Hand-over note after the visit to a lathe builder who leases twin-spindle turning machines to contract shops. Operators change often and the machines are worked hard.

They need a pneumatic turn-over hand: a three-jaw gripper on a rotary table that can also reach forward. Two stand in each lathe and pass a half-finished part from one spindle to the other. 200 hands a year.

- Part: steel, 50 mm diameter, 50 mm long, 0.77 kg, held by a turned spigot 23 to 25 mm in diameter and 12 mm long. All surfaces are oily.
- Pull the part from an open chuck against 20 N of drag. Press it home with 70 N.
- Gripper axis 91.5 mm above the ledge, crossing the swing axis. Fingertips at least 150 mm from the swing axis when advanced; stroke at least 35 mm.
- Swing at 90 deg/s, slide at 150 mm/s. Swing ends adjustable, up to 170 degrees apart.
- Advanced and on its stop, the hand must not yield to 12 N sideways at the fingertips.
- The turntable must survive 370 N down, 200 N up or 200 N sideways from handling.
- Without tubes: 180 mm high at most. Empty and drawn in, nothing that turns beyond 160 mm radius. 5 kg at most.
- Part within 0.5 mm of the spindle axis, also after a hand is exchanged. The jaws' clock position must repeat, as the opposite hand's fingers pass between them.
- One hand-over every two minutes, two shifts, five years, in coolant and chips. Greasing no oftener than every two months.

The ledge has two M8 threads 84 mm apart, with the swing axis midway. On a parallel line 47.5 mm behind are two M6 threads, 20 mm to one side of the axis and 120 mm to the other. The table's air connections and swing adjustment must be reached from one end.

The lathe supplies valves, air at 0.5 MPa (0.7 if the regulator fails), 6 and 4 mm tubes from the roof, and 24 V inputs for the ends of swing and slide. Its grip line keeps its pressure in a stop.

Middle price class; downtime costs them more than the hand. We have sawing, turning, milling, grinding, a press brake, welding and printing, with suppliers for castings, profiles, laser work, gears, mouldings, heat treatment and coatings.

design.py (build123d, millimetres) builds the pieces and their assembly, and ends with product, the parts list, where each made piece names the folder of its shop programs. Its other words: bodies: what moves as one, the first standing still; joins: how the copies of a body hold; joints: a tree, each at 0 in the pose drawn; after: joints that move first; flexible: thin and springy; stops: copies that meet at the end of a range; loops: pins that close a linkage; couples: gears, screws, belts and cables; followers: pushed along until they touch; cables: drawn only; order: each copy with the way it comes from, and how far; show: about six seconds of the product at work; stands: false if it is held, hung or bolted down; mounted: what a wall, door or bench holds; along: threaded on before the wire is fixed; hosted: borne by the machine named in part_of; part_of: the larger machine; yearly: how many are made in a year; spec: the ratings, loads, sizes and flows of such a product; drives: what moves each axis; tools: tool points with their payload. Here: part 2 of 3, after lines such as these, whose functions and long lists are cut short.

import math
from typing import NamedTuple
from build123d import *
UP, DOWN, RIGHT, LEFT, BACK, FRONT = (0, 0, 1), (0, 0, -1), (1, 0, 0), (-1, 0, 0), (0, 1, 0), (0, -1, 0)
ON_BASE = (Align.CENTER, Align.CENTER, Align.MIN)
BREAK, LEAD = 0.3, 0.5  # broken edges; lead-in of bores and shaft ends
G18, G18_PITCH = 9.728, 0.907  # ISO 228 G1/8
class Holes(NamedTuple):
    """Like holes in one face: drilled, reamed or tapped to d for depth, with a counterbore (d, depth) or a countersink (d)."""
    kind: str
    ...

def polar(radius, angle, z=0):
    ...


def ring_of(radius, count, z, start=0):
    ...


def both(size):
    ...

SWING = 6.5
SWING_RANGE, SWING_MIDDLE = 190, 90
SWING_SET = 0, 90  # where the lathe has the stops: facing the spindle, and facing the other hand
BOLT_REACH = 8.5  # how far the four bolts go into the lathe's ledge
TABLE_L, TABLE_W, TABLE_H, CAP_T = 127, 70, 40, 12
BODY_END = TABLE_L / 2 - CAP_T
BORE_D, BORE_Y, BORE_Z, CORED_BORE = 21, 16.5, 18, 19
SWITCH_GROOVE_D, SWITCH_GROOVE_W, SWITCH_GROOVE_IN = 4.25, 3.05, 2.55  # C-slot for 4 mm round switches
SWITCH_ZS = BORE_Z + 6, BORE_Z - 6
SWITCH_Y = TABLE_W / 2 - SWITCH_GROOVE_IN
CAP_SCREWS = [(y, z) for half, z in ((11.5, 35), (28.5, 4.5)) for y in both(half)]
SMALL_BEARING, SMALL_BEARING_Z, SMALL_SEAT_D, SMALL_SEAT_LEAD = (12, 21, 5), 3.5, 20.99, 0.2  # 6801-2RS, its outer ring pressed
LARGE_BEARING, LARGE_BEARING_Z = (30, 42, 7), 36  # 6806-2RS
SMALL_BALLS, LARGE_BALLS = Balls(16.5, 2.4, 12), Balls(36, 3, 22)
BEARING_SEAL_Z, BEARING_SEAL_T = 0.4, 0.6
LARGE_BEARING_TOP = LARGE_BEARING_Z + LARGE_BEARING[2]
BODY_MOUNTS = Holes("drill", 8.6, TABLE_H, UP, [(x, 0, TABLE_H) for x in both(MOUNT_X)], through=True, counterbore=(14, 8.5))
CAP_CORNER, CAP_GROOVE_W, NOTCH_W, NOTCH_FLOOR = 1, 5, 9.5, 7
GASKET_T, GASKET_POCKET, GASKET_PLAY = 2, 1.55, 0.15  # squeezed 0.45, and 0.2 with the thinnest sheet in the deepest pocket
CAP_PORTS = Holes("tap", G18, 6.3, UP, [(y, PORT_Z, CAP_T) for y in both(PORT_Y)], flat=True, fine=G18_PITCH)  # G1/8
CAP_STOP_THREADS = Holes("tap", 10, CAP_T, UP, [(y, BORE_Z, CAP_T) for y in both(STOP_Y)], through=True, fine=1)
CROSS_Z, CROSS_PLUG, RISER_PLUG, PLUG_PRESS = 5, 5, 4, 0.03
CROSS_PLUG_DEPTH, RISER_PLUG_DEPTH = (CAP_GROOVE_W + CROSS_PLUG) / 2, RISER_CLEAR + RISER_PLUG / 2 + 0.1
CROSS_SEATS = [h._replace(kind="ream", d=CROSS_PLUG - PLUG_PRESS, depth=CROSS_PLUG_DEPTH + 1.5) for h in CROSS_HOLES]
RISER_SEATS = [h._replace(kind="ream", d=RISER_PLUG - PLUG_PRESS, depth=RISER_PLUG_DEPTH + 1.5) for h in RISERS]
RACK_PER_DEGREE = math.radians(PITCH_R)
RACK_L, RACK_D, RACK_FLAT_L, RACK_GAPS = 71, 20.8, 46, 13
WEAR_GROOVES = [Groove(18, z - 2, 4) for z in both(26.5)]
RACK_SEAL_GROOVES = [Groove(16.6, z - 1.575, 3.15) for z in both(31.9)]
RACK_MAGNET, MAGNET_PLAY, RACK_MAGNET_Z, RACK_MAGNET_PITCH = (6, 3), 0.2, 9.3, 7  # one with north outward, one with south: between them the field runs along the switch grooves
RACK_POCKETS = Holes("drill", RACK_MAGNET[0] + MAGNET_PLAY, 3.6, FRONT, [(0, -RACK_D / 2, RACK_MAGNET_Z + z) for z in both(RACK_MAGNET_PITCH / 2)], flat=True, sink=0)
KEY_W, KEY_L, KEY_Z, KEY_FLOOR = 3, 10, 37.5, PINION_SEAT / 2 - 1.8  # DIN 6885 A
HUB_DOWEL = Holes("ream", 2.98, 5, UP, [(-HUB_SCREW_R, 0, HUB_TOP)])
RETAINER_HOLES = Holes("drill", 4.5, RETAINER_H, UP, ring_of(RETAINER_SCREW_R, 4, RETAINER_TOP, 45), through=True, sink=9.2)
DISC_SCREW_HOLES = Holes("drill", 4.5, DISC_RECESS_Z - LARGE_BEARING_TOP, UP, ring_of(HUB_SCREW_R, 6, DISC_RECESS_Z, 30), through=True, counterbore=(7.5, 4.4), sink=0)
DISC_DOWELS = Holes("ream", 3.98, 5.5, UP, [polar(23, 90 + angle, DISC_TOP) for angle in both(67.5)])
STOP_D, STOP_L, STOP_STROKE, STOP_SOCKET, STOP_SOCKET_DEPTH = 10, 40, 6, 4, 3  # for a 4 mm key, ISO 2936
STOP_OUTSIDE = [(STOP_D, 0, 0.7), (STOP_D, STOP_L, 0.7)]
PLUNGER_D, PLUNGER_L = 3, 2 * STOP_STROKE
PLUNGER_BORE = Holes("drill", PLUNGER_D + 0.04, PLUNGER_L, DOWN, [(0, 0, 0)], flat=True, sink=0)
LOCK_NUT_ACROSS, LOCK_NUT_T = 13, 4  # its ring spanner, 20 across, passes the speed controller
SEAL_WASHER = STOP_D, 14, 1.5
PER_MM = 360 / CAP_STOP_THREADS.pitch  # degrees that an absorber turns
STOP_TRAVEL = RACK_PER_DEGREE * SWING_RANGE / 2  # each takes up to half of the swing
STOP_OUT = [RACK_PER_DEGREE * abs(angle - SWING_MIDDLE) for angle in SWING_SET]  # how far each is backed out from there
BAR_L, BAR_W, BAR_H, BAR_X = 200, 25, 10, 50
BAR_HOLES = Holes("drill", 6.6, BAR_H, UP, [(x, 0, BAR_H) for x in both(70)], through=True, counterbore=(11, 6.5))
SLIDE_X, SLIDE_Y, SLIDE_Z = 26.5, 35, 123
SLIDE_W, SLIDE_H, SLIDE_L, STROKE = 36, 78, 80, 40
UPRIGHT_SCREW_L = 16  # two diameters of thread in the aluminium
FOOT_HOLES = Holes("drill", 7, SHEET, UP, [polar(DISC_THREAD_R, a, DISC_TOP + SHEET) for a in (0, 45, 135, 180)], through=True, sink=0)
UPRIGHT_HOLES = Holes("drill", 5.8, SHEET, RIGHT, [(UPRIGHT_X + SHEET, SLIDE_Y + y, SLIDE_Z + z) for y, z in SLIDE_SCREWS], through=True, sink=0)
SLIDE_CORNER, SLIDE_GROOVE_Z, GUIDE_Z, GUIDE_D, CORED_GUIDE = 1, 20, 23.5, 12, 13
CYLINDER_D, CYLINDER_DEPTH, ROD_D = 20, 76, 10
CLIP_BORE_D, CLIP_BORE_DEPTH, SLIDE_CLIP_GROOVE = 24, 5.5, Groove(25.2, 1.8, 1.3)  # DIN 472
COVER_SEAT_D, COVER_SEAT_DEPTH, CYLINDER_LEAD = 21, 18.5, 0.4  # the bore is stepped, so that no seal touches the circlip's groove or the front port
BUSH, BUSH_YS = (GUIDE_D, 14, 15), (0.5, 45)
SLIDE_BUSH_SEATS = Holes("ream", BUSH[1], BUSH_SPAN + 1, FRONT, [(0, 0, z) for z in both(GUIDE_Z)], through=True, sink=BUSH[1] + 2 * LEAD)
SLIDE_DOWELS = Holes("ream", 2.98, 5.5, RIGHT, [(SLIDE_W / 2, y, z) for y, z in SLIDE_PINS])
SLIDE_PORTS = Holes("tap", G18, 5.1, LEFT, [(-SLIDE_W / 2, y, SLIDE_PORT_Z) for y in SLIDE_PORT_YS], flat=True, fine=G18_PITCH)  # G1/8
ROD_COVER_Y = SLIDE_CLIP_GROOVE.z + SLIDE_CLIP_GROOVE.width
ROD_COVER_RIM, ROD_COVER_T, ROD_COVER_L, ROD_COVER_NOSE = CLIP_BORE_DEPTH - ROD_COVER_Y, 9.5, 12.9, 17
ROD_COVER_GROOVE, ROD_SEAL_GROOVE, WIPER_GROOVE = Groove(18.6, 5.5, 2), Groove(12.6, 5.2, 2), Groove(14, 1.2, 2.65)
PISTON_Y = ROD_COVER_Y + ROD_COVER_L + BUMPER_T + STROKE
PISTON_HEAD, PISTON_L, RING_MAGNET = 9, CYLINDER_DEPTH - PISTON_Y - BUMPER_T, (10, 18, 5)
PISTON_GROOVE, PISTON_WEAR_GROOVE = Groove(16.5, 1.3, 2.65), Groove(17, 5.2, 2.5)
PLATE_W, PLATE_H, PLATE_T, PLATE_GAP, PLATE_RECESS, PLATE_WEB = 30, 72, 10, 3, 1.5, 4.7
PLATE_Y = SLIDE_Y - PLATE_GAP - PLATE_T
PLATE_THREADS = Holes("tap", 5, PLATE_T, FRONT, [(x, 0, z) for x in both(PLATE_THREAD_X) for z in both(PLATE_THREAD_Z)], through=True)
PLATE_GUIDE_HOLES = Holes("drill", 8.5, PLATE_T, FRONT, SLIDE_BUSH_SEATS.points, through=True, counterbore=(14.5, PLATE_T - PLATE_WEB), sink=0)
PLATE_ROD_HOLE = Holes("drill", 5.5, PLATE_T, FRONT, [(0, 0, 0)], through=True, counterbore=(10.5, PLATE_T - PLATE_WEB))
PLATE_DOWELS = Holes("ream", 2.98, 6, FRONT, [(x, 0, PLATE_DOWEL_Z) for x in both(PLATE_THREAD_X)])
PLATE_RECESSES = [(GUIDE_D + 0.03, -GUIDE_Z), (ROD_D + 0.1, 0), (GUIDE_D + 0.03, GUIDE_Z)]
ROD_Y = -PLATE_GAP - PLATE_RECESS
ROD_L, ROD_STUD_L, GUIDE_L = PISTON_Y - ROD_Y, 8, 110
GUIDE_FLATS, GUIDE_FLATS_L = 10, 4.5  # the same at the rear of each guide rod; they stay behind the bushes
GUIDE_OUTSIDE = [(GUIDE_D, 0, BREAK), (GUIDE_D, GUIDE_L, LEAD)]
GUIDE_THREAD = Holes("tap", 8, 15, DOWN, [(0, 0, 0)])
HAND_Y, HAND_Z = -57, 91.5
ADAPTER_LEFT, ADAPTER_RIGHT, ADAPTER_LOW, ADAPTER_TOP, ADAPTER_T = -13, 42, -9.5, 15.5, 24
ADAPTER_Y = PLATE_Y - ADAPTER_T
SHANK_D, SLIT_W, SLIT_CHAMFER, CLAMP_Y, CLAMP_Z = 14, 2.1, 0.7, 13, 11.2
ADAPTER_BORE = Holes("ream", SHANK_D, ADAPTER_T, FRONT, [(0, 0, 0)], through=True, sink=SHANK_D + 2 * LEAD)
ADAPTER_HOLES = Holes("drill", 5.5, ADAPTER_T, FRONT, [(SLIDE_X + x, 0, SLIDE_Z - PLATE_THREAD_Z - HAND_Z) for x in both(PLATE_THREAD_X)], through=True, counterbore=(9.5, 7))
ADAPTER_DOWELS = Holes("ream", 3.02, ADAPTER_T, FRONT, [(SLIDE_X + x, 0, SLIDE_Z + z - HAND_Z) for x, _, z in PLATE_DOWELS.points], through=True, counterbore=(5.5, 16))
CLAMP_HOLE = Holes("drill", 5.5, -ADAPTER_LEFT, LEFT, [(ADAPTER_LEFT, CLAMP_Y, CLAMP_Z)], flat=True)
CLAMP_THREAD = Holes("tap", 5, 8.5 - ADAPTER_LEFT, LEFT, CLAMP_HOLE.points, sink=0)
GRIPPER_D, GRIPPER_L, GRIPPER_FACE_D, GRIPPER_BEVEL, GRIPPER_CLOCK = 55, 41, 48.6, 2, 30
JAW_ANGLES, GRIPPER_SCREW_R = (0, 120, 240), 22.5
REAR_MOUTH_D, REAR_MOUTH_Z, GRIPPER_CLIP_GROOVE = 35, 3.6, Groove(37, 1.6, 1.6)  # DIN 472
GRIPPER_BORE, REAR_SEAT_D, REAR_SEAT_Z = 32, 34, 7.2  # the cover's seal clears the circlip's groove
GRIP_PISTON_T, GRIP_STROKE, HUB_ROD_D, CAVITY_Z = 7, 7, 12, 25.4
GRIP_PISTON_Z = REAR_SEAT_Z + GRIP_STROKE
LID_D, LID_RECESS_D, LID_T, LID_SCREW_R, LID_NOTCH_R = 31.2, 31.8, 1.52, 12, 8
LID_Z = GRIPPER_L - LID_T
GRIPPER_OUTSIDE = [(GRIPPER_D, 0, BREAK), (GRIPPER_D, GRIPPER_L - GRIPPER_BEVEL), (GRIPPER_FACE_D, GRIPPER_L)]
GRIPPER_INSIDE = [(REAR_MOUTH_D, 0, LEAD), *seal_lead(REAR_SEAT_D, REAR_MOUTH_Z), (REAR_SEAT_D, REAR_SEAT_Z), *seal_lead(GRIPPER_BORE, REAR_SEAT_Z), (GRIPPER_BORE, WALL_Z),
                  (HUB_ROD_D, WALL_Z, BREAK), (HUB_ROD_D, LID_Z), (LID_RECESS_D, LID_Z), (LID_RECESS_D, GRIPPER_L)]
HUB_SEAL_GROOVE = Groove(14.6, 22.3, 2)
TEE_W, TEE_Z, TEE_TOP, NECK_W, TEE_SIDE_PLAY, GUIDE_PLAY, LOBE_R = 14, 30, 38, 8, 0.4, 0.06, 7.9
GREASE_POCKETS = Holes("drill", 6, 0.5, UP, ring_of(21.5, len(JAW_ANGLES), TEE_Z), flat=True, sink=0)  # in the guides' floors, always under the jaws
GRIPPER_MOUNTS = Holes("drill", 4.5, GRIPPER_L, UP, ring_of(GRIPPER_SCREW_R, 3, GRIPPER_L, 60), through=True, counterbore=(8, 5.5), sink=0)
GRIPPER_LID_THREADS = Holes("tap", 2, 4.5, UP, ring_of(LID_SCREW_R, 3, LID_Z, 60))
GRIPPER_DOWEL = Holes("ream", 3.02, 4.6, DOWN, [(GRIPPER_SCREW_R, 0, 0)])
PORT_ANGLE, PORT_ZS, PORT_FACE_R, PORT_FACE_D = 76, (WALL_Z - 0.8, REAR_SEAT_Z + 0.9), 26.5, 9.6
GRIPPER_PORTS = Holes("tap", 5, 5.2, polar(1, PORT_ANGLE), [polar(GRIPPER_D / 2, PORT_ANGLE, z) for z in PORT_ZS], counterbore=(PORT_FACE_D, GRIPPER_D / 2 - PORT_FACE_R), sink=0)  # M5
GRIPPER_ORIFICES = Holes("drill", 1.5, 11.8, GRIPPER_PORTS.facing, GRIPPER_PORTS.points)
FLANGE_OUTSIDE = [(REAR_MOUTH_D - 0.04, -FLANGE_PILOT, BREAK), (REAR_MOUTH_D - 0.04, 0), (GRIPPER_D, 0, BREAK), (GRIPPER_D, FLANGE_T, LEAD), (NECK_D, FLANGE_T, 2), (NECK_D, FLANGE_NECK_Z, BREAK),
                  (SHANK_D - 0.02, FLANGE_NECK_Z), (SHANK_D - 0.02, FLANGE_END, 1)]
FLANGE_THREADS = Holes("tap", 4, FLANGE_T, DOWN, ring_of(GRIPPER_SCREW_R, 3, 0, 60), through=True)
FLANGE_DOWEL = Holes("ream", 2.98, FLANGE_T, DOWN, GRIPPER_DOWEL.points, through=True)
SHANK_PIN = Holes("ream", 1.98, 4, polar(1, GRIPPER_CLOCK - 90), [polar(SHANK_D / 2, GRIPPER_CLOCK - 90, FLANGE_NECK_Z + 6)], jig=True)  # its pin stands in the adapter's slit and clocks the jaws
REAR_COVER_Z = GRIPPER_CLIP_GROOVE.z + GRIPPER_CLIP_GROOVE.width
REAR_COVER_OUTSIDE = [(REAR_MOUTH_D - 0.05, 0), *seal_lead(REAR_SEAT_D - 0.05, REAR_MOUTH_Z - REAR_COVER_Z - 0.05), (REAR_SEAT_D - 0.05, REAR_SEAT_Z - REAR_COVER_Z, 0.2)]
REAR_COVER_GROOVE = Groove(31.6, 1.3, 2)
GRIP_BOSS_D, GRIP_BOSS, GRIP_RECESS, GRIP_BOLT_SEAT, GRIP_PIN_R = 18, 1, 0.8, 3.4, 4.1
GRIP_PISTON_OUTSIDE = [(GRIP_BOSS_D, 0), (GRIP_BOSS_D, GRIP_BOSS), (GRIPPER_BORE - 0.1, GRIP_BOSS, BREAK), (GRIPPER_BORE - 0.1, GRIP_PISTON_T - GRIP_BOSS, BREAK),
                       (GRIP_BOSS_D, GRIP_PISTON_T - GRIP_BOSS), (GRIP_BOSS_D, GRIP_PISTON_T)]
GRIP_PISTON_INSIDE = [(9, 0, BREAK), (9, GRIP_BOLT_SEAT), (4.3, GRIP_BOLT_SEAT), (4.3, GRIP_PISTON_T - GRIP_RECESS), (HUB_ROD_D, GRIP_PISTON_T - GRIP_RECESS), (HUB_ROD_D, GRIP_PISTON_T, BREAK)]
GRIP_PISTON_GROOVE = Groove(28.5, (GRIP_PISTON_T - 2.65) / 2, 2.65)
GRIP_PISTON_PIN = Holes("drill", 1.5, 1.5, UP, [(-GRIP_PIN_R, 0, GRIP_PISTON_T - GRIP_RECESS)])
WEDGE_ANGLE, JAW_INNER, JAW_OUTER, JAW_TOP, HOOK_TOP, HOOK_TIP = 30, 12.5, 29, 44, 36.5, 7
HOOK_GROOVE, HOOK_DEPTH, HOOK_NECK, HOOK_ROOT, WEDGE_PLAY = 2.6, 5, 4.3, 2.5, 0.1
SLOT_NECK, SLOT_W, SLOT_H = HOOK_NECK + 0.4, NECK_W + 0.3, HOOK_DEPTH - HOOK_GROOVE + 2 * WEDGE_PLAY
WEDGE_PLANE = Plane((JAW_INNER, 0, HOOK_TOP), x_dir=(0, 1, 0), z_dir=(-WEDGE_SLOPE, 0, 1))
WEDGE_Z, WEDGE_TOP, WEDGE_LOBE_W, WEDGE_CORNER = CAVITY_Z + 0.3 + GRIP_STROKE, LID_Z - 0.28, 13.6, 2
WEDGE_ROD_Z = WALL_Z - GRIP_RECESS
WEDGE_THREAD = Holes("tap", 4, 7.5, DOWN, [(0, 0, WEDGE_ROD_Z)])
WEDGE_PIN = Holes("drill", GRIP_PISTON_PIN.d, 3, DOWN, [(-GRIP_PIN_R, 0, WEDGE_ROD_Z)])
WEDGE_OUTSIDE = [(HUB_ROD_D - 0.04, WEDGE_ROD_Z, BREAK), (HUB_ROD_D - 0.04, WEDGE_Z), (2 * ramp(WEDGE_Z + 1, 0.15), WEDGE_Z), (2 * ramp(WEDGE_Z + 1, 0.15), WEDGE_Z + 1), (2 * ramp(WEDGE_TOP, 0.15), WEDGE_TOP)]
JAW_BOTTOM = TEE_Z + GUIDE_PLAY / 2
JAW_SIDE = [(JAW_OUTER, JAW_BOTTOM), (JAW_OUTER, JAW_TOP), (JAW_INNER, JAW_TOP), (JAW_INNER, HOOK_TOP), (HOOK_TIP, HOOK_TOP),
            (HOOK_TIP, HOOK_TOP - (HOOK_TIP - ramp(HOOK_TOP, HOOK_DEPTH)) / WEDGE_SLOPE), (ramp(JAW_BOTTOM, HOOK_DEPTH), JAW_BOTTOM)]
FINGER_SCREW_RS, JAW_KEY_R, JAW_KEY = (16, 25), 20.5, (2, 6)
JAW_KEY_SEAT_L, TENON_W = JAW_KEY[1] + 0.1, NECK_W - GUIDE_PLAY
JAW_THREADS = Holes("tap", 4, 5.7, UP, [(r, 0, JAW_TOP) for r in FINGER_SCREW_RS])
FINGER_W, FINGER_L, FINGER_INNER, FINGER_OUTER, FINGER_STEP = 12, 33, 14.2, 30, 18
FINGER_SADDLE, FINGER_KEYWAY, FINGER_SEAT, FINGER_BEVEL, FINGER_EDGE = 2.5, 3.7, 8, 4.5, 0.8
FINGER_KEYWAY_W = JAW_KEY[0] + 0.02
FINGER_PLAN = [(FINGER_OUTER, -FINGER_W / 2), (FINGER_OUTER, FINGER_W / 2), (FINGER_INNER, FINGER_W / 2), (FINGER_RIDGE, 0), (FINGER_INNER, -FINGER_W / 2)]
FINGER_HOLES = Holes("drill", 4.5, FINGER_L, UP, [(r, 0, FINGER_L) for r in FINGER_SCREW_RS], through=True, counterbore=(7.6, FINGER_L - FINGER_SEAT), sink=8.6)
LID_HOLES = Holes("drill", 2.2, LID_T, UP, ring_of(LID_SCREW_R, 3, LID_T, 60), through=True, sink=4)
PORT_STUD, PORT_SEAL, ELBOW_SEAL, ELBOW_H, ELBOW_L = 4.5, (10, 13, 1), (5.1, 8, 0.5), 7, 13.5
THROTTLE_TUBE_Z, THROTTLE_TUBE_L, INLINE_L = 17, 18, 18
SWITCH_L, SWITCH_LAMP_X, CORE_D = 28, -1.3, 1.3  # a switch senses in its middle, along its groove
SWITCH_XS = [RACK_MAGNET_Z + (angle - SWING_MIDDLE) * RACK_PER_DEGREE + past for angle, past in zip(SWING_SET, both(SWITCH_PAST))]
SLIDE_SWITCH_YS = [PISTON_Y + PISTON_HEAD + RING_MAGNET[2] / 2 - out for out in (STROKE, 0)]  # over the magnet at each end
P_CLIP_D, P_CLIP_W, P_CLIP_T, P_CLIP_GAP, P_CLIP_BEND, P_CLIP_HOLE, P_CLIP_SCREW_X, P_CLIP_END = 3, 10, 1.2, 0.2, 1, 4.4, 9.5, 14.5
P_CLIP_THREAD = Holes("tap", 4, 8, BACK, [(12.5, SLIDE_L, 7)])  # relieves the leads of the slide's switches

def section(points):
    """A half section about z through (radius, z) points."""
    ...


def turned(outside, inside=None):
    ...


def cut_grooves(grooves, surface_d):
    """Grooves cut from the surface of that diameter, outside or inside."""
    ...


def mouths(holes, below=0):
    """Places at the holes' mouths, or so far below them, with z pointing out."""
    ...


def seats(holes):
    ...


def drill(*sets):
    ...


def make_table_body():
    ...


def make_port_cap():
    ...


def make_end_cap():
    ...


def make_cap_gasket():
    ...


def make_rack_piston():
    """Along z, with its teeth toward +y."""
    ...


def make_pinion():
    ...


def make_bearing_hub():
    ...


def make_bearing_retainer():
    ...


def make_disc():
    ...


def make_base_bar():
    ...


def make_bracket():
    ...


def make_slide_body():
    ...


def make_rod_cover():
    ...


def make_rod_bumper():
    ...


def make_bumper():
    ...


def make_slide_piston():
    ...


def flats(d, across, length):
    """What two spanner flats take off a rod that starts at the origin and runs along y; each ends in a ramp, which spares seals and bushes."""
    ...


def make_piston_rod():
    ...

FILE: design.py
def make_guide_rod():
    with BuildPart() as rod:
        revolve(turned(GUIDE_OUTSIDE), Axis.Z)
        drill(GUIDE_THREAD)
        extrude(Plane((0, 0, GUIDE_L), x_dir=RIGHT, z_dir=BACK) * flats(GUIDE_D, GUIDE_FLATS, GUIDE_FLATS_L), GUIDE_D, both=True, mode=Mode.SUBTRACT)
    return rod.part


def make_end_plate():
    with BuildPart() as plate:
        Box(PLATE_W, PLATE_T, PLATE_H, align=(Align.CENTER, Align.MIN, Align.CENTER))
        chamfer(plate.faces().sort_by(Axis.Y)[0].edges(), BREAK)
        drill(PLATE_THREADS, PLATE_GUIDE_HOLES, PLATE_ROD_HOLE, PLATE_DOWELS)
        for d, z in PLATE_RECESSES:
            drill(Holes("drill", d, PLATE_RECESS, BACK, [(0, PLATE_T, z)], flat=True))
    return plate.part


def make_adapter():
    with BuildPart() as adapter:
        with Locations((ADAPTER_LEFT, 0, ADAPTER_LOW)):
            Box(ADAPTER_RIGHT - ADAPTER_LEFT, ADAPTER_T, ADAPTER_TOP - ADAPTER_LOW, align=Align.MIN)
        chamfer(adapter.faces().sort_by(Axis.Y)[0].edges(), BREAK)
        drill(ADAPTER_BORE, ADAPTER_HOLES, ADAPTER_DOWELS, CLAMP_HOLE, CLAMP_THREAD)
        with BuildSketch(Plane.XZ):
            Rectangle(SLIT_W, ADAPTER_TOP, align=(Align.CENTER, Align.MIN))
            with Locations((0, ADAPTER_TOP)):
                RegularPolygon(SLIT_W / 2 + SLIT_CHAMFER, 4)
        extrude(amount=-ADAPTER_T, mode=Mode.SUBTRACT)
    return adapter.part


def make_gripper_flange():
    with BuildPart() as flange:
        revolve(turned(FLANGE_OUTSIDE), Axis.Z)
        drill(FLANGE_THREADS, FLANGE_DOWEL, SHANK_PIN)
    return flange.part


# ---------------------------------------------------------------- gripper

def lobes(width, corner=0):
    """Three round-ended arms, one toward each jaw."""
    with BuildSketch() as arms:
        with PolarLocations(LOBE_R / 2, len(JAW_ANGLES)):
            Rectangle(LOBE_R, width)
        with PolarLocations(LOBE_R, len(JAW_ANGLES)):
            Circle(width / 2)
        if corner:
            fillet(arms.vertices().sort_by_distance((0, 0, 0))[:len(JAW_ANGLES)], corner)
    return arms.sketch


def make_gripper_body():
    with BuildPart() as body:
        revolve(turned(GRIPPER_OUTSIDE, GRIPPER_INSIDE), Axis.Z)
        cut_grooves([GRIPPER_CLIP_GROOVE], REAR_MOUTH_D)
        cut_grooves([HUB_SEAL_GROOVE], HUB_ROD_D)
        extrude(Pos(0, 0, CAVITY_Z) * lobes(TEE_W + TEE_SIDE_PLAY), LID_Z - CAVITY_Z, mode=Mode.SUBTRACT)
        for width, low, high in ((TEE_W + TEE_SIDE_PLAY, TEE_Z, TEE_TOP), (NECK_W, TEE_TOP, GRIPPER_L)):
            with BuildSketch(Plane.XY.offset(low)):
                with PolarLocations(LOBE_R, len(JAW_ANGLES)):
                    Rectangle(GRIPPER_D / 2, width, align=(Align.MIN, Align.CENTER))
            extrude(amount=high - low, mode=Mode.SUBTRACT)
        drill(GREASE_POCKETS, GRIPPER_MOUNTS, GRIPPER_LID_THREADS, GRIPPER_DOWEL, GRIPPER_PORTS, GRIPPER_ORIFICES)
    return body.part


def make_rear_cover():
    with BuildPart() as cover:
        revolve(turned(REAR_COVER_OUTSIDE), Axis.Z)
        cut_grooves([REAR_COVER_GROOVE], REAR_SEAT_D)
    return cover.part


def make_gripper_piston():
    with BuildPart() as piston:
        revolve(turned(GRIP_PISTON_OUTSIDE, GRIP_PISTON_INSIDE), Axis.Z)
        cut_grooves([GRIP_PISTON_GROOVE], GRIPPER_BORE)
        drill(GRIP_PISTON_PIN)
    return piston.part


def make_wedge_hub():
    arms = lobes(WEDGE_LOBE_W, WEDGE_CORNER)
    with BuildPart() as hub:
        revolve(turned(WEDGE_OUTSIDE), Axis.Z)
        extrude(Pos(0, 0, WEDGE_ROD_Z) * arms, WEDGE_TOP - WEDGE_ROD_Z, mode=Mode.INTERSECT)
        for angle in JAW_ANGLES:
            with BuildSketch(Rot(0, 0, angle) * WEDGE_PLANE.location):
                Rectangle(SLOT_NECK, HOOK_DEPTH, align=(Align.CENTER, Align.MIN))
                with Locations((0, (HOOK_GROOVE + HOOK_DEPTH) / 2)):
                    Rectangle(SLOT_W, SLOT_H)
            extrude(amount=9, both=True, mode=Mode.SUBTRACT)
        drill(WEDGE_THREAD, WEDGE_PIN)
    return hub.part


def jaw_side(bottom=JAW_BOTTOM, root=HOOK_ROOT):
    with BuildSketch(Plane.XZ) as side:
        Polygon(*[(x, bottom if z == JAW_BOTTOM else z) for x, z in JAW_SIDE], align=None)
        fillet(side.vertices().sort_by_distance((JAW_INNER, HOOK_TOP, 0))[0], root)
    return side.sketch


def make_base_jaw():
    with BuildPart() as jaw:
        extrude(jaw_side(), TEE_W / 2, both=True)
        with BuildSketch(Plane.YZ):
            with Locations(*[(y, TEE_TOP - GUIDE_PLAY / 2) for y in both((TENON_W + TEE_W) / 2)]):
                Rectangle(TEE_W, JAW_TOP, align=(Align.CENTER, Align.MIN))
        extrude(amount=JAW_OUTER, mode=Mode.SUBTRACT)
        with BuildSketch(WEDGE_PLANE):
            for width, depth in ((TENON_W, 2 * HOOK_DEPTH), (HOOK_NECK, HOOK_GROOVE)):
                with Locations(*[(y, 0) for y in both((width + TEE_W) / 2)]):
                    Rectangle(TEE_W, depth, align=(Align.CENTER, Align.MIN))
        extrude(amount=TEE_W, both=True, mode=Mode.SUBTRACT)
        with BuildSketch(Plane((JAW_KEY_R, 0, JAW_TOP))):
            SlotOverall(JAW_KEY_SEAT_L, JAW_KEY[0], rotation=90)
        extrude(amount=-JAW_KEY[0] / 2, mode=Mode.SUBTRACT)
        drill(JAW_THREADS)
    return jaw.part


def lid_outline():
    with BuildSketch() as outline:
        Circle(LID_D / 2)
        with PolarLocations(LID_NOTCH_R, len(JAW_ANGLES)):
            Rectangle(LID_D / 2, NECK_W + 0.6, align=(Align.MIN, Align.CENTER), mode=Mode.SUBTRACT)
    return outline.sketch


def make_centre_cover():
    with BuildPart() as lid:
        extrude(lid_outline(), LID_T)
        drill(LID_HOLES)
    return lid.part


def make_finger():
    with BuildPart() as finger:
        with BuildSketch():
            Polygon(*FINGER_PLAN, align=None)
        extrude(amount=FINGER_L)
        with Locations((FINGER_INNER, 0, FINGER_STEP)):
            Box(FINGER_W, FINGER_W, FINGER_L, align=(Align.MAX, Align.CENTER, Align.MIN), mode=Mode.SUBTRACT)
        chamfer(finger.faces().sort_by(Axis.Z)[-1].edges().filter_by(Axis.X), FINGER_EDGE)
        with BuildSketch(Plane.XZ):
            with Locations((FINGER_OUTER, FINGER_L)):
                RegularPolygon(FINGER_BEVEL, 4)
        extrude(amount=FINGER_W, both=True, mode=Mode.SUBTRACT)
        with Locations((JAW_KEY_R, 0, 0)):
            Box(FINGER_OUTER, NECK_W, FINGER_SADDLE, align=ON_BASE, mode=Mode.SUBTRACT)
            Box(FINGER_KEYWAY_W, FINGER_W, FINGER_KEYWAY, align=ON_BASE, mode=Mode.SUBTRACT)
        drill(FINGER_HOLES)
    return finger.part


# ---------------------------------------------------------------- bought parts

CAP_HEADS = {4: (7, 4, 3), 5: (8.5, 5, 4), 6: (10, 6, 5), 8: (13, 8, 6)}  # ISO 4762: head across, head high, socket
BUTTON_HEADS = {4: (7.6, 2.2, 2.5), 6: (10.5, 3.3, 4)}  # ISO 7380
WASHERS = {4: (4.3, 9, 0.8), 5: (5.3, 10, 1), 6: (6.4, 12, 1.6)}  # ISO 7089


def shank(d, length):
    return [(0, -length), (0.4 * d, -length), (d / 2, 0.1 * d - length)]


def hex_socket(across, top, depth):
    with BuildSketch(Plane.XY.offset(top)) as socket:
        RegularPolygon(across / 2, 6, major_radius=False)
    extrude(socket.sketch, -depth, mode=Mode.SUBTRACT)


def make_cap_screw(d, length, head=None):
    across, high, socket = head or CAP_HEADS[d]
    with BuildPart() as screw:
        revolve(section([*shank(d, length), (d / 2, 0), (across / 2, 0), (across / 2, 0.9 * high), (across / 2 - 0.1 * high, high), (0, high)]), Axis.Z)
        hex_socket(socket, high, 0.55 * high)
    return screw.part


def make_button_screw(d, length):
    across, high, socket = BUTTON_HEADS[d]
    with BuildPart() as screw:
        with BuildSketch(Plane.XZ):
            with BuildLine():
                Polyline((0.65 * socket, high), (0, high), *shank(d, length), (d / 2, 0), (across / 2, 0), (across / 2, 0.15 * high))
                RadiusArc((across / 2, 0.15 * high), (0.65 * socket, high), -0.55 * across)
            make_face()
        revolve(axis=Axis.Z)
        hex_socket(socket, high, 0.6 * high)
    return screw.part


def countersunk(d, length, across):
    return section([*shank(d, length), (d / 2, (d - across) / 2), (across / 2, 0), (0, 0)])


def make_retainer_screw():
    with BuildPart() as screw:
        revolve(countersunk(4, 12, 8.96), Axis.Z)
        hex_socket(2.5, 0, 1.8)
    return screw.part


def make_cover_screw():
    with BuildPart() as screw:
        revolve(countersunk(2, 5, 3.8), Axis.Z)
        with BuildSketch():
            for angle in (0, 90):
                Rectangle(2, 0.5, rotation=angle)
        extrude(amount=-0.7, mode=Mode.SUBTRACT)
    return screw.part


def make_ring(bore, outside, high, edge=0):
    with BuildPart() as ring:
        Cylinder(outside / 2, high, align=ON_BASE)
        if bore:
            Cylinder(bore / 2, high, align=ON_BASE, mode=Mode.SUBTRACT)
        if edge:
            chamfer(ring.edges().filter_by(GeomType.CIRCLE), edge)
    return ring.part


def make_split_ring(bore, outside, high, gap):
    with BuildPart() as ring:
        with BuildSketch():
            Circle(outside / 2)
            Circle(bore / 2, mode=Mode.SUBTRACT)
            Rectangle(outside, gap, align=(Align.MIN, Align.CENTER), mode=Mode.SUBTRACT)
        extrude(amount=high)
    return ring.part


def make_race(balls, bore, outside, high):
    """A ring of a bearing, with the balls' groove."""
    with BuildPart() as race:
        with BuildSketch(Plane.XZ) as half:
            with Locations(((bore + outside) / 4, high / 2)):
                Rectangle((outside - bore) / 2, high)
            chamfer(half.vertices(), BREAK)
            with Locations((balls.circle / 2, high / 2)):
                Circle(0.52 * balls.d, mode=Mode.SUBTRACT)
        revolve(axis=Axis.Z)
    return race.part


def make_caged_balls(balls, high):
    with BuildPart() as cage:
        with BuildSketch(Plane.XZ):
            with Locations((balls.circle / 2, high / 2 + 0.2 * balls.d)):
                Rectangle(0.35 * balls.d, 0.8 * balls.d)
        revolve(axis=Axis.Z)
        with Locations(*ring_of(balls.circle / 2, balls.count, high / 2)):
            Sphere(balls.d / 2)
    return cage.part


def make_o_ring(groove, surface_d, cord):
    """As it sits between the groove's floor and the face that it seals."""
    with BuildPart() as ring:
        Torus((groove.d + surface_d) / 4, cord / 2)
    return ring.part


def make_circlip(groove, thick, wide, lug, hole, gap):
    outer = groove.d / 2
    eye = (gap / 2 + hole, -math.sqrt((outer - lug / 2) ** 2 - (gap / 2 + hole) ** 2))
    with BuildPart() as clip:
        with BuildSketch():
            Circle(outer)
            with Locations((0, -0.2 * wide)):
                Circle(outer - 0.8 * wide, mode=Mode.SUBTRACT)
            with Locations(eye, (-eye[0], eye[1])):
                Circle(0.48 * lug)
                Circle(hole / 2, mode=Mode.SUBTRACT)
            Rectangle(gap, 2 * outer, align=(Align.CENTER, Align.MAX), mode=Mode.SUBTRACT)
        extrude(amount=thick)
    return clip.part


def make_key(width, length):
    with BuildPart() as key:
        with BuildSketch():
            SlotOverall(length, width)
        extrude(amount=width)
    return key.part


def make_wiper():
    """In its groove, with the lip toward the cover's outer face."""
    heel, top, rod = WIPER_GROOVE.z, WIPER_GROOVE.z + WIPER_GROOVE.width - 0.05, ROD_D / 2
    with BuildPart() as wiper:
        revolve(section([(WIPER_GROOVE.d / 2, heel), (WIPER_GROOVE.d / 2, top), (rod + 0.4, top), (rod + 0.4, heel + 0.4), (rod - 0.15, 0.2), (rod + 0.4, 0), (rod + 0.9, heel)]), Axis.Z)
    return wiper.part


def make_shock_absorber():
    """Its stop face is at z = 0."""
    with BuildPart() as absorber:
        revolve(turned(STOP_OUTSIDE), Axis.Z)
        drill(PLUNGER_BORE)
        hex_socket(STOP_SOCKET, STOP_L, STOP_SOCKET_DEPTH)
    return absorber.part


def make_lock_nut():
    corners = LOCK_NUT_ACROSS + 2.2
    with BuildPart() as nut:
        with BuildSketch():
            RegularPolygon(LOCK_NUT_ACROSS / 2, 6, major_radius=False)
        extrude(amount=LOCK_NUT_T)
        revolve(turned([(corners, 0, 1), (corners, LOCK_NUT_T, 1)], [(STOP_D, 0), (STOP_D, LOCK_NUT_T)]), Axis.Z, mode=Mode.INTERSECT)
    return nut.part


def make_plug(d):
    with BuildPart() as ball:
        Sphere(d / 2)
    return ball.part

def make_hose_elbow():
    """Stud down into the port, tube along x."""
    with BuildPart() as elbow:
        with Locations((0, 0, ELBOW_H)):
            Cylinder(4.8, 8, rotation=(90, 0, 0))
        chamfer(elbow.edges().filter_by(GeomType.CIRCLE), 0.4)
        with BuildSketch(Plane.XY.offset(ELBOW_SEAL[2])):
            RegularPolygon(4, 6, major_radius=False)
        extrude(amount=1.6)
        with Locations((0, 0, -3.2)):
            Cylinder(2.5, 3.2 + ELBOW_H, align=ON_BASE)
        with BuildSketch(Plane((0, 0, ELBOW_H), z_dir=RIGHT)):
            Circle(3)
        extrude(amount=5.2)
        with BuildSketch(Plane((5.2, 0, ELBOW_H), z_dir=RIGHT)):  # knurled nut
            Circle(4.2)
            with PolarLocations(4.2, 20):
                RegularPolygon(0.35, 4, mode=Mode.SUBTRACT)
        extrude(amount=ELBOW_L - 5.2)
        drill(Holes("drill", 2, ELBOW_H + 3.7, DOWN, [(0, 0, -3.2)]), Holes("drill", 2.2, ELBOW_L, RIGHT, [(ELBOW_L, 0, ELBOW_H)], counterbore=(4, 5), sink=0))
    return elbow.part


def port_stud(hex_top):
    """G1/8 stud and hexagon of a speed controller."""
    with Locations((0, 0, -PORT_STUD)):
        Cylinder(G18 / 2, PORT_STUD + PORT_SEAL[2], align=ON_BASE)
    with BuildSketch(Plane.XY.offset(PORT_SEAL[2])) as hexagon:
        RegularPolygon(6.5, 6, major_radius=False)
    extrude(hexagon.sketch, hex_top - PORT_SEAL[2])


def needle(start):
    """Half section of a needle with its lock nut and knob, from start along z."""
    steps = [(9, start), (9, start + 1.5), (5, start + 1.5), (5, start + 2.5), (8.5, start + 2.5), (8.5, start + 5), (4, start + 5), (4, start + 6.5), (8, start + 6.5, 0.3), (8, start + 12, 0.8)]
    return turned(steps)


def make_slide_throttle():
    """Metal core of the elbow speed controller: stud, stem and needle."""
    with BuildPart() as core:
        port_stud(7)
        Cylinder(4, 23, align=ON_BASE)
        revolve(needle(23), Axis.Z)
        drill(Holes("drill", 4, PORT_STUD + THROTTLE_TUBE_Z + 1, DOWN, [(0, 0, -PORT_STUD)]), Holes("drill", 3, 4, RIGHT, [(4, 0, THROTTLE_TUBE_Z)], sink=0))
    return core.part


def make_slide_throttle_body():
    with BuildPart() as body:
        with Locations((0, 0, 7)):
            Cylinder(7, 16, align=ON_BASE)
        with Locations(Plane((0, 0, THROTTLE_TUBE_Z), z_dir=RIGHT)):
            for d, length in ((11.5, THROTTLE_TUBE_L - 2.5), (8, THROTTLE_TUBE_L)):
                Cylinder(d / 2, length, align=ON_BASE)
        with Locations(Plane((THROTTLE_TUBE_L - 1.5, 0, THROTTLE_TUBE_Z), z_dir=RIGHT)):  # release collar
            Cylinder(6, 1.5, align=ON_BASE)
        Cylinder(4, 23, align=ON_BASE, mode=Mode.SUBTRACT)
        drill(Holes("drill", 3, THROTTLE_TUBE_L, RIGHT, [(THROTTLE_TUBE_L, 0, THROTTLE_TUBE_Z)], counterbore=(6, 9), sink=0))
    return body.part


def make_table_throttle():
    """Straight speed controller: tube along z, needle along x."""
    stem = Plane((0, 0, 9.5), z_dir=RIGHT)
    with BuildPart() as throttle:
        port_stud(4)
        revolve(turned([(11.5, 4), (11.5, INLINE_L - 3, 0.5), (8, INLINE_L - 3), (8, INLINE_L - 1.5), (10.5, INLINE_L - 1.5), (10.5, INLINE_L, 0.4)]), Axis.Z)
        with Locations(stem):
            Cylinder(5.2, 12, align=ON_BASE)
        revolve(stem * needle(12), Axis(stem.origin, RIGHT))
        drill(Holes("drill", 3, INLINE_L + PORT_STUD, UP, [(0, 0, INLINE_L)], through=True, counterbore=(6, 8), sink=0))
    return throttle.part


def make_switch():
    """Along x in its groove, with its rib toward -y."""
    with BuildPart() as switch:
        with BuildSketch(Plane.YZ):
            Circle(SWITCH_GROOVE_D / 2 - 0.02)
            Rectangle(SWITCH_GROOVE_IN, SWITCH_GROOVE_W - 0.2, align=(Align.MAX, Align.CENTER))
        extrude(amount=SWITCH_L / 2, both=True)
        with Locations((SWITCH_LAMP_X, -SWITCH_GROOVE_IN, 0)):
            Box(3.5, 2, 2, mode=Mode.SUBTRACT)
        with Locations((SWITCH_L / 2 - 3, -SWITCH_GROOVE_IN, 0)):  # slot of its clamp screw
            Box(0.5, 1, 2, mode=Mode.SUBTRACT)
    return switch.part


def make_switch_lamp():
    with BuildPart() as lamp:
        with Locations((SWITCH_LAMP_X, 0.5 - SWITCH_GROOVE_IN, 0)):
            Box(3.5, 1, 2)
    return lamp.part


def make_p_clip():
    """The leads run along y over x = 0, and the screw stands at +x."""
    loop, bend = (P_CLIP_D + P_CLIP_T) / 2, P_CLIP_BEND + P_CLIP_T / 2
    centre, upper = loop + P_CLIP_T / 2, 1.5 * P_CLIP_T + P_CLIP_GAP
    fall = math.degrees(math.asin((centre - upper - bend) / (loop + bend)))
    knee = polar(loop + bend, fall)[0]
    with BuildPart() as clip:
        with BuildLine(Plane.XZ) as path:
            Line((P_CLIP_END, P_CLIP_T / 2), (0, P_CLIP_T / 2))
            CenterArc((0, centre), loop, -90, -270 - fall)
            CenterArc((knee, upper + bend), bend, 180 - fall, 90 + fall)
            Line((knee, upper), (P_CLIP_END, upper))
        with BuildSketch(Plane((P_CLIP_END, 0, P_CLIP_T / 2), x_dir=BACK, z_dir=LEFT)):
            Rectangle(P_CLIP_W, P_CLIP_T)
        sweep(path=path.line)
        with Locations((P_CLIP_SCREW_X, 0)):
            Cylinder(P_CLIP_HOLE / 2, P_CLIP_W, mode=Mode.SUBTRACT)
        fillet(clip.edges().filter_by(Axis.Z).group_by(Axis.X)[-1], 0.4 * P_CLIP_W)
    return clip.part


def make_cable_tie():
    """Round the two switch leads, which run along z."""
    with BuildPart() as tie:
        with BuildSketch():
            Circle(3.7)
            with Locations((0, -4.6)):
                RectangleRounded(5, 3.6, 1)
            Circle(2.7, mode=Mode.SUBTRACT)
        extrude(amount=1.25, both=True)
    return tie.part


# ---------------------------------------------------------------- places

TABLE = Pos(0, 0, BOLT_REACH)
ARM = TABLE * Rot(0, 0, SWING)
CAPS = [TABLE * Plane((side * BODY_END, 0, 0), x_dir=(0, side, 0), z_dir=(side, 0, 0)).location for side in both(1)]
RACK_SHIFT = (SWING - SWING_MIDDLE) * RACK_PER_DEGREE
RACKS = [TABLE * Rot(0, 0, turn) * Plane((RACK_SHIFT, -BORE_Y, BORE_Z), x_dir=DOWN, z_dir=RIGHT).location for turn in (0, 180)]
STOP_MOUTHS = [CAPS[0] * Pos(p) for p in CAP_STOP_THREADS.points[::-1]]
STOPS = [mouth * Pos(0, 0, RACK_L / 2 + out - TABLE_L / 2) for mouth, out in zip(STOP_MOUTHS, STOP_OUT)]
PLUNGERS_OUT = [min(STOP_STROKE, out + side * RACK_SHIFT) for out, side in zip(STOP_OUT, (1, -1))]
SWITCHES = [TABLE * Pos(x, -SWITCH_Y, z) for x, z in zip(SWITCH_XS, SWITCH_ZS)]
TABLE_THROTTLES = [CAPS[0] * Plane(p, x_dir=BACK, z_dir=UP).location for p in CAP_PORTS.points]
BAR = TABLE * Pos(BAR_X, (TABLE_W + BAR_W) / 2, 0)
SLIDE = ARM * Pos(SLIDE_X, SLIDE_Y, SLIDE_Z)
ALONG_SLIDE = SLIDE * Rot(-90, 0, 0)
SLIDE_THROTTLES = [SLIDE * Plane(p, x_dir=UP, z_dir=LEFT).location for p in SLIDE_PORTS.points]
SLIDE_SWITCHES = [SLIDE * Plane((SWITCH_GROOVE_IN - SLIDE_W / 2, y, z), x_dir=FRONT, z_dir=UP).location for y, z in zip(SLIDE_SWITCH_YS, both(SLIDE_GROOVE_Z)[::-1])]
P_CLIP = SLIDE * Plane(P_CLIP_THREAD.points[0], x_dir=RIGHT, z_dir=BACK).location
PLATE = ARM * Pos(SLIDE_X, PLATE_Y, SLIDE_Z)
ADAPTER = ARM * Pos(0, ADAPTER_Y, HAND_Z)
HAND = ARM * Pos(0, HAND_Y, HAND_Z) * Rot(90, 0, 0) * Rot(0, 0, GRIPPER_CLOCK)
JAWS = [HAND * Rot(0, 0, angle) for angle in JAW_ANGLES]
FINGERS = [jaw * Pos(0, 0, JAW_TOP - FINGER_SADDLE) for jaw in JAWS]
GRIP_PISTON = HAND * Pos(0, 0, GRIP_PISTON_Z)
ELBOWS = [HAND * Plane(polar(PORT_FACE_R, PORT_ANGLE, z), x_dir=polar(1, PORT_ANGLE - 90), z_dir=GRIPPER_PORTS.facing).location for z in PORT_ZS]
TIES = [TABLE * Plane((-43, -41, 8), x_dir=UP, z_dir=LEFT).location, TABLE * Plane((-92, -30, 42), x_dir=(0, -1, 2), z_dir=(-3, 2, 1)).location]
FLIP = Rot(180, 0, 0)

if __name__ == "__main__":
    gasket, rack, jaw, finger, guide = make_cap_gasket(), make_rack_piston(), make_base_jaw(), make_finger(), make_guide_rod()
    m5x16, m5x12, m4x10 = make_cap_screw(5, 16), make_cap_screw(5, 12), make_cap_screw(4, 10)
    dowel_3x8, dowel_3x12 = make_ring(0, 3, 8, 0.3), make_ring(0, 3, 12, 0.3)
    wear_ring, rack_seal = make_split_ring(WEAR_GROOVES[0].d, BORE_D - 0.04, 3.9, 1), make_o_ring(RACK_SEAL_GROOVES[0], BORE_D, 2.5)
    bush = make_ring(BUSH[0] + 0.04, *BUSH[1:], 0.2)
    assembly = Compound(children=[
        TABLE * make_table_body(),  # Table body-1
        CAPS[0] * make_port_cap(),  # Port cap-1
        CAPS[1] * make_end_cap(),  # End cap-1
        *[cap * Pos(side * BORE_Y, BORE_Z, GASKET_POCKET / 2) * Rot(0, 90 - 90 * side, 0) * gasket for cap in CAPS for side in both(1)],  # Cap gasket
        *[cap * Pos(y, z, NOTCH_FLOOR) * m5x16 for cap in CAPS for y, z in CAP_SCREWS],  # Cap screw
        *[CAPS[1] * mouths(seat, RISER_PLUG_DEPTH)[0] * make_plug(RISER_PLUG) for seat in RISER_SEATS],  # Ball plug
        *[CAPS[1] * mouths(seat, CROSS_PLUG_DEPTH)[0] * make_plug(CROSS_PLUG) for seat in CROSS_SEATS],  # Cross plug
        *[place * rack for place in RACKS],  # Rack piston
        *[place * Pos(0, 0, groove.z + 0.05) * wear_ring for place in RACKS for groove in WEAR_GROOVES],  # Wear ring
        *[place * Pos(0, 0, groove.middle) * rack_seal for place in RACKS for groove in RACK_SEAL_GROOVES],  # Rack seal
        *[place * floor * make_ring(0, *RACK_MAGNET, 0.2) for place in RACKS for floor in mouths(RACK_POCKETS, RACK_POCKETS.depth)],  # Rack magnet
        *[place * make_shock_absorber() for place in STOPS],  # Shock absorber
        *[place * Pos(0, 0, -out) * make_ring(0, PLUNGER_D, PLUNGER_L, 0.2) for place, out in zip(STOPS, PLUNGERS_OUT)],  # Absorber plunger
        *[mouth * make_ring(*SEAL_WASHER) for mouth in STOP_MOUTHS],  # Seal washer
        *[mouth * Pos(0, 0, SEAL_WASHER[2]) * make_lock_nut() for mouth in STOP_MOUTHS],  # Lock nut
        *[place * make_table_throttle() for place in TABLE_THROTTLES],  # Table speed controller
        *[place * make_ring(*PORT_SEAL) for place in TABLE_THROTTLES + SLIDE_THROTTLES],  # Port seal
        *[place * make_switch() for place in SWITCHES + SLIDE_SWITCHES],  # Switch
        *[place * make_switch_lamp() for place in SWITCHES + SLIDE_SWITCHES],  # Switch lamp
        *[place * make_cable_tie() for place in TIES],  # Cable tie
        TABLE * Pos(0, 0, SMALL_BEARING_Z) * make_race(SMALL_BALLS, SMALL_BALLS.outer, *SMALL_BEARING[1:]),  # Small bearing outer ring-1
        TABLE * Pos(0, 0, SMALL_BEARING_Z) * make_race(SMALL_BALLS, SMALL_BEARING[0], SMALL_BALLS.inner, SMALL_BEARING[2]),  # Small bearing inner ring-1
        TABLE * Pos(0, 0, SMALL_BEARING_Z) * make_caged_balls(SMALL_BALLS, SMALL_BEARING[2]),  # Small bearing balls-1
        *[TABLE * Pos(0, 0, SMALL_BEARING_Z + z) * make_ring(SMALL_BALLS.inner + 0.02, SMALL_BALLS.outer, BEARING_SEAL_T)
          for z in (BEARING_SEAL_Z, SMALL_BEARING[2] - BEARING_SEAL_Z - BEARING_SEAL_T)],  # Small bearing seal
        TABLE * Pos(0, 0, LARGE_BEARING_Z) * make_race(LARGE_BALLS, LARGE_BALLS.outer, *LARGE_BEARING[1:]),  # Large bearing outer ring-1
        TABLE * Pos(0, 0, LARGE_BEARING_Z) * make_race(LARGE_BALLS, LARGE_BEARING[0], LARGE_BALLS.inner, LARGE_BEARING[2]),  # Large bearing inner ring-1
        TABLE * Pos(0, 0, LARGE_BEARING_Z) * make_caged_balls(LARGE_BALLS, LARGE_BEARING[2]),  # Large bearing balls-1
        *[TABLE * Pos(0, 0, z) * make_ring(LARGE_BALLS.inner + 0.02, LARGE_BALLS.outer, BEARING_SEAL_T)
          for z in (LARGE_BEARING_Z + BEARING_SEAL_Z, LARGE_BEARING_TOP - BEARING_SEAL_Z - BEARING_SEAL_T)],  # Large bearing seal
        TABLE * make_bearing_retainer(),  # Bearing retainer-1
        *[TABLE * place * make_retainer_screw() for place in mouths(RETAINER_HOLES, 0.12)],  # Retainer screw
        *[TABLE * place * make_cap_screw(8, 40) for place in seats(BODY_MOUNTS)],  # Table bolt
        BAR * make_base_bar(),  # Base bar-1
        *[BAR * place * make_cap_screw(6, 12) for place in seats(BAR_HOLES)],  # Bar bolt
        ARM * make_pinion(),  # Pinion-1
        ARM * Plane((KEY_FLOOR, 0, KEY_Z), x_dir=UP, z_dir=RIGHT).location * make_key(KEY_W, KEY_L),  # Pinion key-1
        ARM * make_bearing_hub(),  # Bearing hub-1
        ARM * mouths(HUB_DOWEL, HUB_DOWEL.depth)[0] * dowel_3x8,  # Short dowel-1
        ARM * make_disc(),  # Disc-1
        *[ARM * place * make_cap_screw(4, 12) for place in seats(DISC_SCREW_HOLES)],  # Disc screw
        *[ARM * place * make_ring(0, 4, 10, 0.4) for place in mouths(DISC_DOWELS, DISC_DOWELS.depth)],  # Bracket dowel
        ARM * make_bracket(),  # Bracket-1
        *[ARM * place * make_ring(*WASHERS[6]) for place in mouths(FOOT_HOLES)],  # Foot washer
        *[ARM * place * make_button_screw(6, 16) for place in mouths(FOOT_HOLES, -WASHERS[6][2])],  # Foot screw
        *[ARM * place * make_ring(*WASHERS[5]) for place in mouths(UPRIGHT_HOLES)],  # Upright washer
        *[ARM * place * make_cap_screw(5, UPRIGHT_SCREW_L) for place in mouths(UPRIGHT_HOLES, -WASHERS[5][2])],  # Upright screw
        SLIDE * make_slide_body(),  # Slide body-1
        *[SLIDE * place * dowel_3x8 for place in mouths(SLIDE_DOWELS, SLIDE_DOWELS.depth)],  # Slide dowel
        *[SLIDE * place * bush for y in BUSH_YS for place in mouths(SLIDE_BUSH_SEATS, y + BUSH[2])],  # Guide bush
        ALONG_SLIDE * Pos(0, 0, ROD_COVER_Y) * make_rod_cover(),  # Rod cover-1
        ALONG_SLIDE * Pos(0, 0, ROD_COVER_Y + ROD_COVER_GROOVE.middle) * make_o_ring(ROD_COVER_GROOVE, COVER_SEAT_D, 1.5),  # Rod cover seal-1
        ALONG_SLIDE * Pos(0, 0, ROD_COVER_Y + ROD_SEAL_GROOVE.middle) * make_o_ring(ROD_SEAL_GROOVE, ROD_D, 1.5),  # Rod seal-1
        ALONG_SLIDE * Pos(0, 0, ROD_COVER_Y) * make_wiper(),  # Rod wiper-1
        ALONG_SLIDE * Pos(0, 0, ROD_COVER_Y + ROD_COVER_L) * make_rod_bumper(),  # Rod bumper-1
        ALONG_SLIDE * Pos(0, 0, ROD_COVER_Y - 1.22) * make_circlip(SLIDE_CLIP_GROOVE, 1.2, 2.6, 4.4, 2, 5.2),  # Slide circlip-1
        *[place * make_slide_throttle() for place in SLIDE_THROTTLES],  # Slide speed controller
        *[place * make_slide_throttle_body() for place in SLIDE_THROTTLES],  # Slide speed controller body
        P_CLIP * Pos(-P_CLIP_SCREW_X, 0, 0) * make_p_clip(),  # Lead clip-1
        P_CLIP * Pos(0, 0, 2 * P_CLIP_T + P_CLIP_GAP) * make_ring(*WASHERS[4]),  # Clip washer-1
        P_CLIP * Pos(0, 0, 2 * P_CLIP_T + P_CLIP_GAP + WASHERS[4][2]) * m4x10,  # Clip screw-1
        ALONG_SLIDE * Pos(0, 0, PISTON_Y) * make_slide_piston(),  # Slide piston-1
        ALONG_SLIDE * Pos(0, 0, PISTON_Y + PISTON_GROOVE.middle) * make_o_ring(PISTON_GROOVE, CYLINDER_D, 2),  # Slide piston seal-1
        ALONG_SLIDE * Pos(0, 0, PISTON_Y + PISTON_WEAR_GROOVE.z + 0.05) * make_split_ring(PISTON_WEAR_GROOVE.d, CYLINDER_D - 0.04, 2.4, 1),  # Slide wear ring-1
        ALONG_SLIDE * Pos(0, 0, PISTON_Y + PISTON_HEAD) * make_ring(*RING_MAGNET, 0.3),  # Slide magnet-1
        ALONG_SLIDE * Pos(0, 0, PISTON_Y + PISTON_L) * make_bumper(),  # Bumper-1
        ALONG_SLIDE * Pos(0, 0, ROD_Y) * make_piston_rod(),  # Piston rod-1
        *[ALONG_SLIDE * Pos(0, z, ROD_Y) * guide for z in both(GUIDE_Z)],  # Guide rod
        PLATE * make_end_plate(),  # End plate-1
        *[PLATE * place * make_cap_screw(8, 16, (13, 5, 5)) for place in seats(PLATE_GUIDE_HOLES)],  # Guide bolt
        PLATE * seats(PLATE_ROD_HOLE)[0] * m5x12,  # Rod bolt-1
        *[PLATE * place * dowel_3x12 for place in mouths(PLATE_DOWELS, PLATE_DOWELS.depth)],  # Adapter dowel
        ADAPTER * make_adapter(),  # Adapter-1
        *[ADAPTER * place * make_cap_screw(5, 25) for place in seats(ADAPTER_HOLES)],  # Adapter screw
        ADAPTER * mouths(CLAMP_HOLE)[0] * make_cap_screw(5, 20),  # Clamp screw-1
        HAND * FLIP * make_gripper_flange(),  # Gripper flange-1
        HAND * FLIP * mouths(SHANK_PIN, SHANK_PIN.depth)[0] * make_ring(0, 2, 6, 0.2),  # Shank pin-1
        HAND * mouths(GRIPPER_DOWEL, 4)[0] * dowel_3x8,  # Short dowel-2
        HAND * make_gripper_body(),  # Gripper body-1
        *[HAND * place * make_cap_screw(4, 40) for place in seats(GRIPPER_MOUNTS)],  # Gripper screw
        HAND * Pos(0, 0, HUB_SEAL_GROOVE.middle) * make_o_ring(HUB_SEAL_GROOVE, HUB_ROD_D, 1.5),  # Hub seal-1
        HAND * Pos(0, 0, REAR_COVER_Z) * make_rear_cover(),  # Rear cover-1
        HAND * Pos(0, 0, REAR_COVER_Z + REAR_COVER_GROOVE.middle) * make_o_ring(REAR_COVER_GROOVE, REAR_SEAT_D, 1.5),  # Rear cover seal-1
        HAND * Pos(0, 0, REAR_COVER_Z - 1.52) * make_circlip(GRIPPER_CLIP_GROOVE, 1.5, 3.4, 5.4, 2.5, 6.8),  # Gripper circlip-1
        HAND * Pos(0, 0, LID_Z) * make_centre_cover(),  # Centre cover-1
        *[HAND * Pos(0, 0, LID_Z) * place * make_cover_screw() for place in mouths(LID_HOLES, 0.1)],  # Cover screw
        *[place * make_hose_elbow() for place in ELBOWS],  # Hose elbow
        *[place * make_ring(*ELBOW_SEAL) for place in ELBOWS],  # Elbow seal
        GRIP_PISTON * make_gripper_piston(),  # Gripper piston-1
        GRIP_PISTON * Pos(0, 0, GRIP_PISTON_GROOVE.middle) * make_o_ring(GRIP_PISTON_GROOVE, GRIPPER_BORE, 2),  # Gripper piston seal-1
        GRIP_PISTON * mouths(GRIP_PISTON_PIN, GRIP_PISTON_PIN.depth)[0] * make_split_ring(0.9, 1.5, 4, 0.2),  # Spring pin-1
        GRIP_PISTON * Pos(0, 0, GRIP_BOLT_SEAT - 1) * make_ring(4.2, 8, 1),  # Piston seal washer-1
        GRIP_PISTON * Pos(0, 0, GRIP_BOLT_SEAT - 1) * FLIP * make_button_screw(4, 10),  # Piston bolt-1
        HAND * make_wedge_hub(),  # Wedge hub-1
        *[place * jaw for place in JAWS],  # Base jaw
        *[place * Pos(JAW_KEY_R, 0, JAW_TOP - JAW_KEY[0] / 2) * Rot(0, 0, 90) * make_key(*JAW_KEY) for place in JAWS],  # Finger key
        *[place * finger for place in FINGERS],  # Finger
        *[place * seat * m4x10 for place in FINGERS for seat in seats(FINGER_HOLES)],  # Finger screw
    ])


# ---------------------------------------------------------------- product

def at(place, *point):
    return [round(v, 3) for v in (place * Pos(*point)).position]


def way(place, direction):
    return [round(v, 5) for v in (place * Pos(Vector(direction).normalized())).position - place.position]


def copies(piece, last, first=1):
    return [f"{piece}-{k}" for k in range(first, last + 1)]


def made(name, material, finish, **more):
    return {name: {"folder": name.lower().replace(" ", "_"), "material": material, "finish": finish, **more}}


def thread(male, d, pitch, start, end):
    return {"male": male, "d": d, "pitch": pitch, "from": list(start), "to": list(end)}


def thread_joint(name, on, mouth, low, high, **more):
    """A shock absorber or its nut, which moves outward from low to high mm and comes off its thread."""
    return {"name": name, "type": "screw", "on": on, "moves": name, "at": at(mouth, 0, 0, 0), "axis": way(mouth, UP), "pitch": CAP_STOP_THREADS.pitch,
            "range": [low * PER_MM, high * PER_MM], "comes_out": True, **more}


def o_ring(size):
    return {"bought": f"ORING {size}", "material": "rubber NBR"}


def put(names, side, travel, **more):
    return {"put": [names] if isinstance(names, str) else names, "from": list(side), "travel": travel, **more}


def first(name):
    return {"put": [name]}


def on_arm(body, *points):
    return [[body, at(ARM, *p)] for p in points]


def on_frame(*points):
    return [["frame", at(TABLE, *p)] for p in points]


def line(d, finish, *through):
    return {"d": d, "finish": finish, "through": list(through)}


def shifted(points, *aside):
    """The way of one core beside the others."""
    return [tuple(Vector(p) + Vector(aside)) for p in points]


def seam(d, pitch, points):
    """The edge of a spiral wrap's strip, round the way through points."""
    middle = Spline(*points)
    count = round(6 * middle.length / pitch)
    return [tuple((middle.location_at(k / count, frame_method=FrameMethod.CORRECTED) * Pos(polar(d / 2, 60 * k))).position) for k in range(count + 1)]


def air(inlet, chamber, bore):
    return {"of": "air", "bar": 5, "in": inlet, "out": chamber, "bore": bore}


def tube_end(body, place, point, direction):
    return [body, at(place, *point), way(place, direction)]


# The ways of tubes and leads. Those of the arm hang free from the lathe's roof; the slide's are fixed there over the swing axis, so that they only twist
GREY_WRAP_D, GRIP_WRAP_D, SLIDE_WRAP_D, GREY_WRAP_PITCH, BLACK_WRAP_PITCH, SEAM_D = 6.2, 8.5, 9, 6, 14, 0.7
GRIP_TUBES = [(20, -76, 132), (33, -71, 139), (40, -60, 150)], [(15, -64, 132), (25, -58, 139)]
GRIP_LOOPS = ([(33, -37, 164), (18, -19, 167), (2, -7, 162), (-11, 2, 153), (-18, 13, 143), (-18, 32, 140), (-16, 41, 149)],
              [(27, -39, 152), (16, -27, 156), (2, -16, 153), (-13, -4, 147), (-20, 13, 136), (-19, 29, 135), (-16, 40, 144)])
GRIP_BUNDLE, GRIP_BUNDLE_END = [(-14, 41, 160), (-12, 35, 171), (-3, 26, 179)], [(22, 14, 190), (48, 5, 199), (74, -1, 207), (100, -4, 219)]
SLIDE_TUBES = [(-9, 52, 165), (-8, 52, 182)], [(-9, 104, 157), (-9, 95, 166), (-8, 80, 170), (-8, 62, 176), (-7, 54, 186)]
SLIDE_BUNDLE, SLIDE_BUNDLE_END = [(-6, 52, 196), (-4, 49, 209), (-2, 41, 220), (-1, 27, 227), (0, 13, 234), (0, 4, 245)], [(0, 1, 258), (0, 0, 270)]
LEAD_CURLS = [(12, 125, 140), (15, 129, 126), (21, 126, 115), (28, 119, 117)], [(13, 127, 105), (21, 125, 111), (28, 119, 117)]
SLIDE_LEADS = [(29.5, 117.7, 125), (29.5, 117.7, 135), (33, 118, 140), (37, 118, 146), (34, 118, 156), (26, 117, 166), (20, 111, 179), (10, 100, 190), (-5, 76, 203), (-21, 54, 213),
               (-28, 38, 222), (-24, 17, 238), (-13, 4, 254)]  # through the clip and round the upper guide rod
SLIDE_LEADS_END = [(-7, 0, 270)]
TABLE_TUBES = [(-98, 28, 31), (-125, 37, 30), (-160, 58, 30)], [(-98, -22, 31), (-128, 2, 34), (-165, 42, 36)]
LEAD_RUN, LEAD_APART = [(-43, -41, 8), (-54, -41, 12), (-68, -39, 27), (-80, -37, 36), (-92, -30, 42), (-112, -12, 44), (-136, 8, 43), (-169, 38, 44)], 1.3
SWITCH_LEADS = [(-27, -36, 23), (-35, -40, 13), *shifted(LEAD_RUN, 0, 0, LEAD_APART)], [(-14, -36, 11.5), (-30, -40, 8), *shifted(LEAD_RUN, 0, 0, -LEAD_APART)]

AHEAD, ASTERN, OUTBOARD, INBOARD = (way(ARM, d) for d in (FRONT, BACK, RIGHT, LEFT))
RADIAL = [way(place, RIGHT) for place in JAWS]
SWING_LIMITS = [SWING_MIDDLE - SWING + half for half in both(SWING_RANGE / 2)]
SWING_ENDS = [angle - SWING for angle in SWING_SET]
BACKED_OUT = {f"stop {k}": (STOP_TRAVEL - out) * PER_MM for k, out in enumerate(STOP_OUT, 1)}
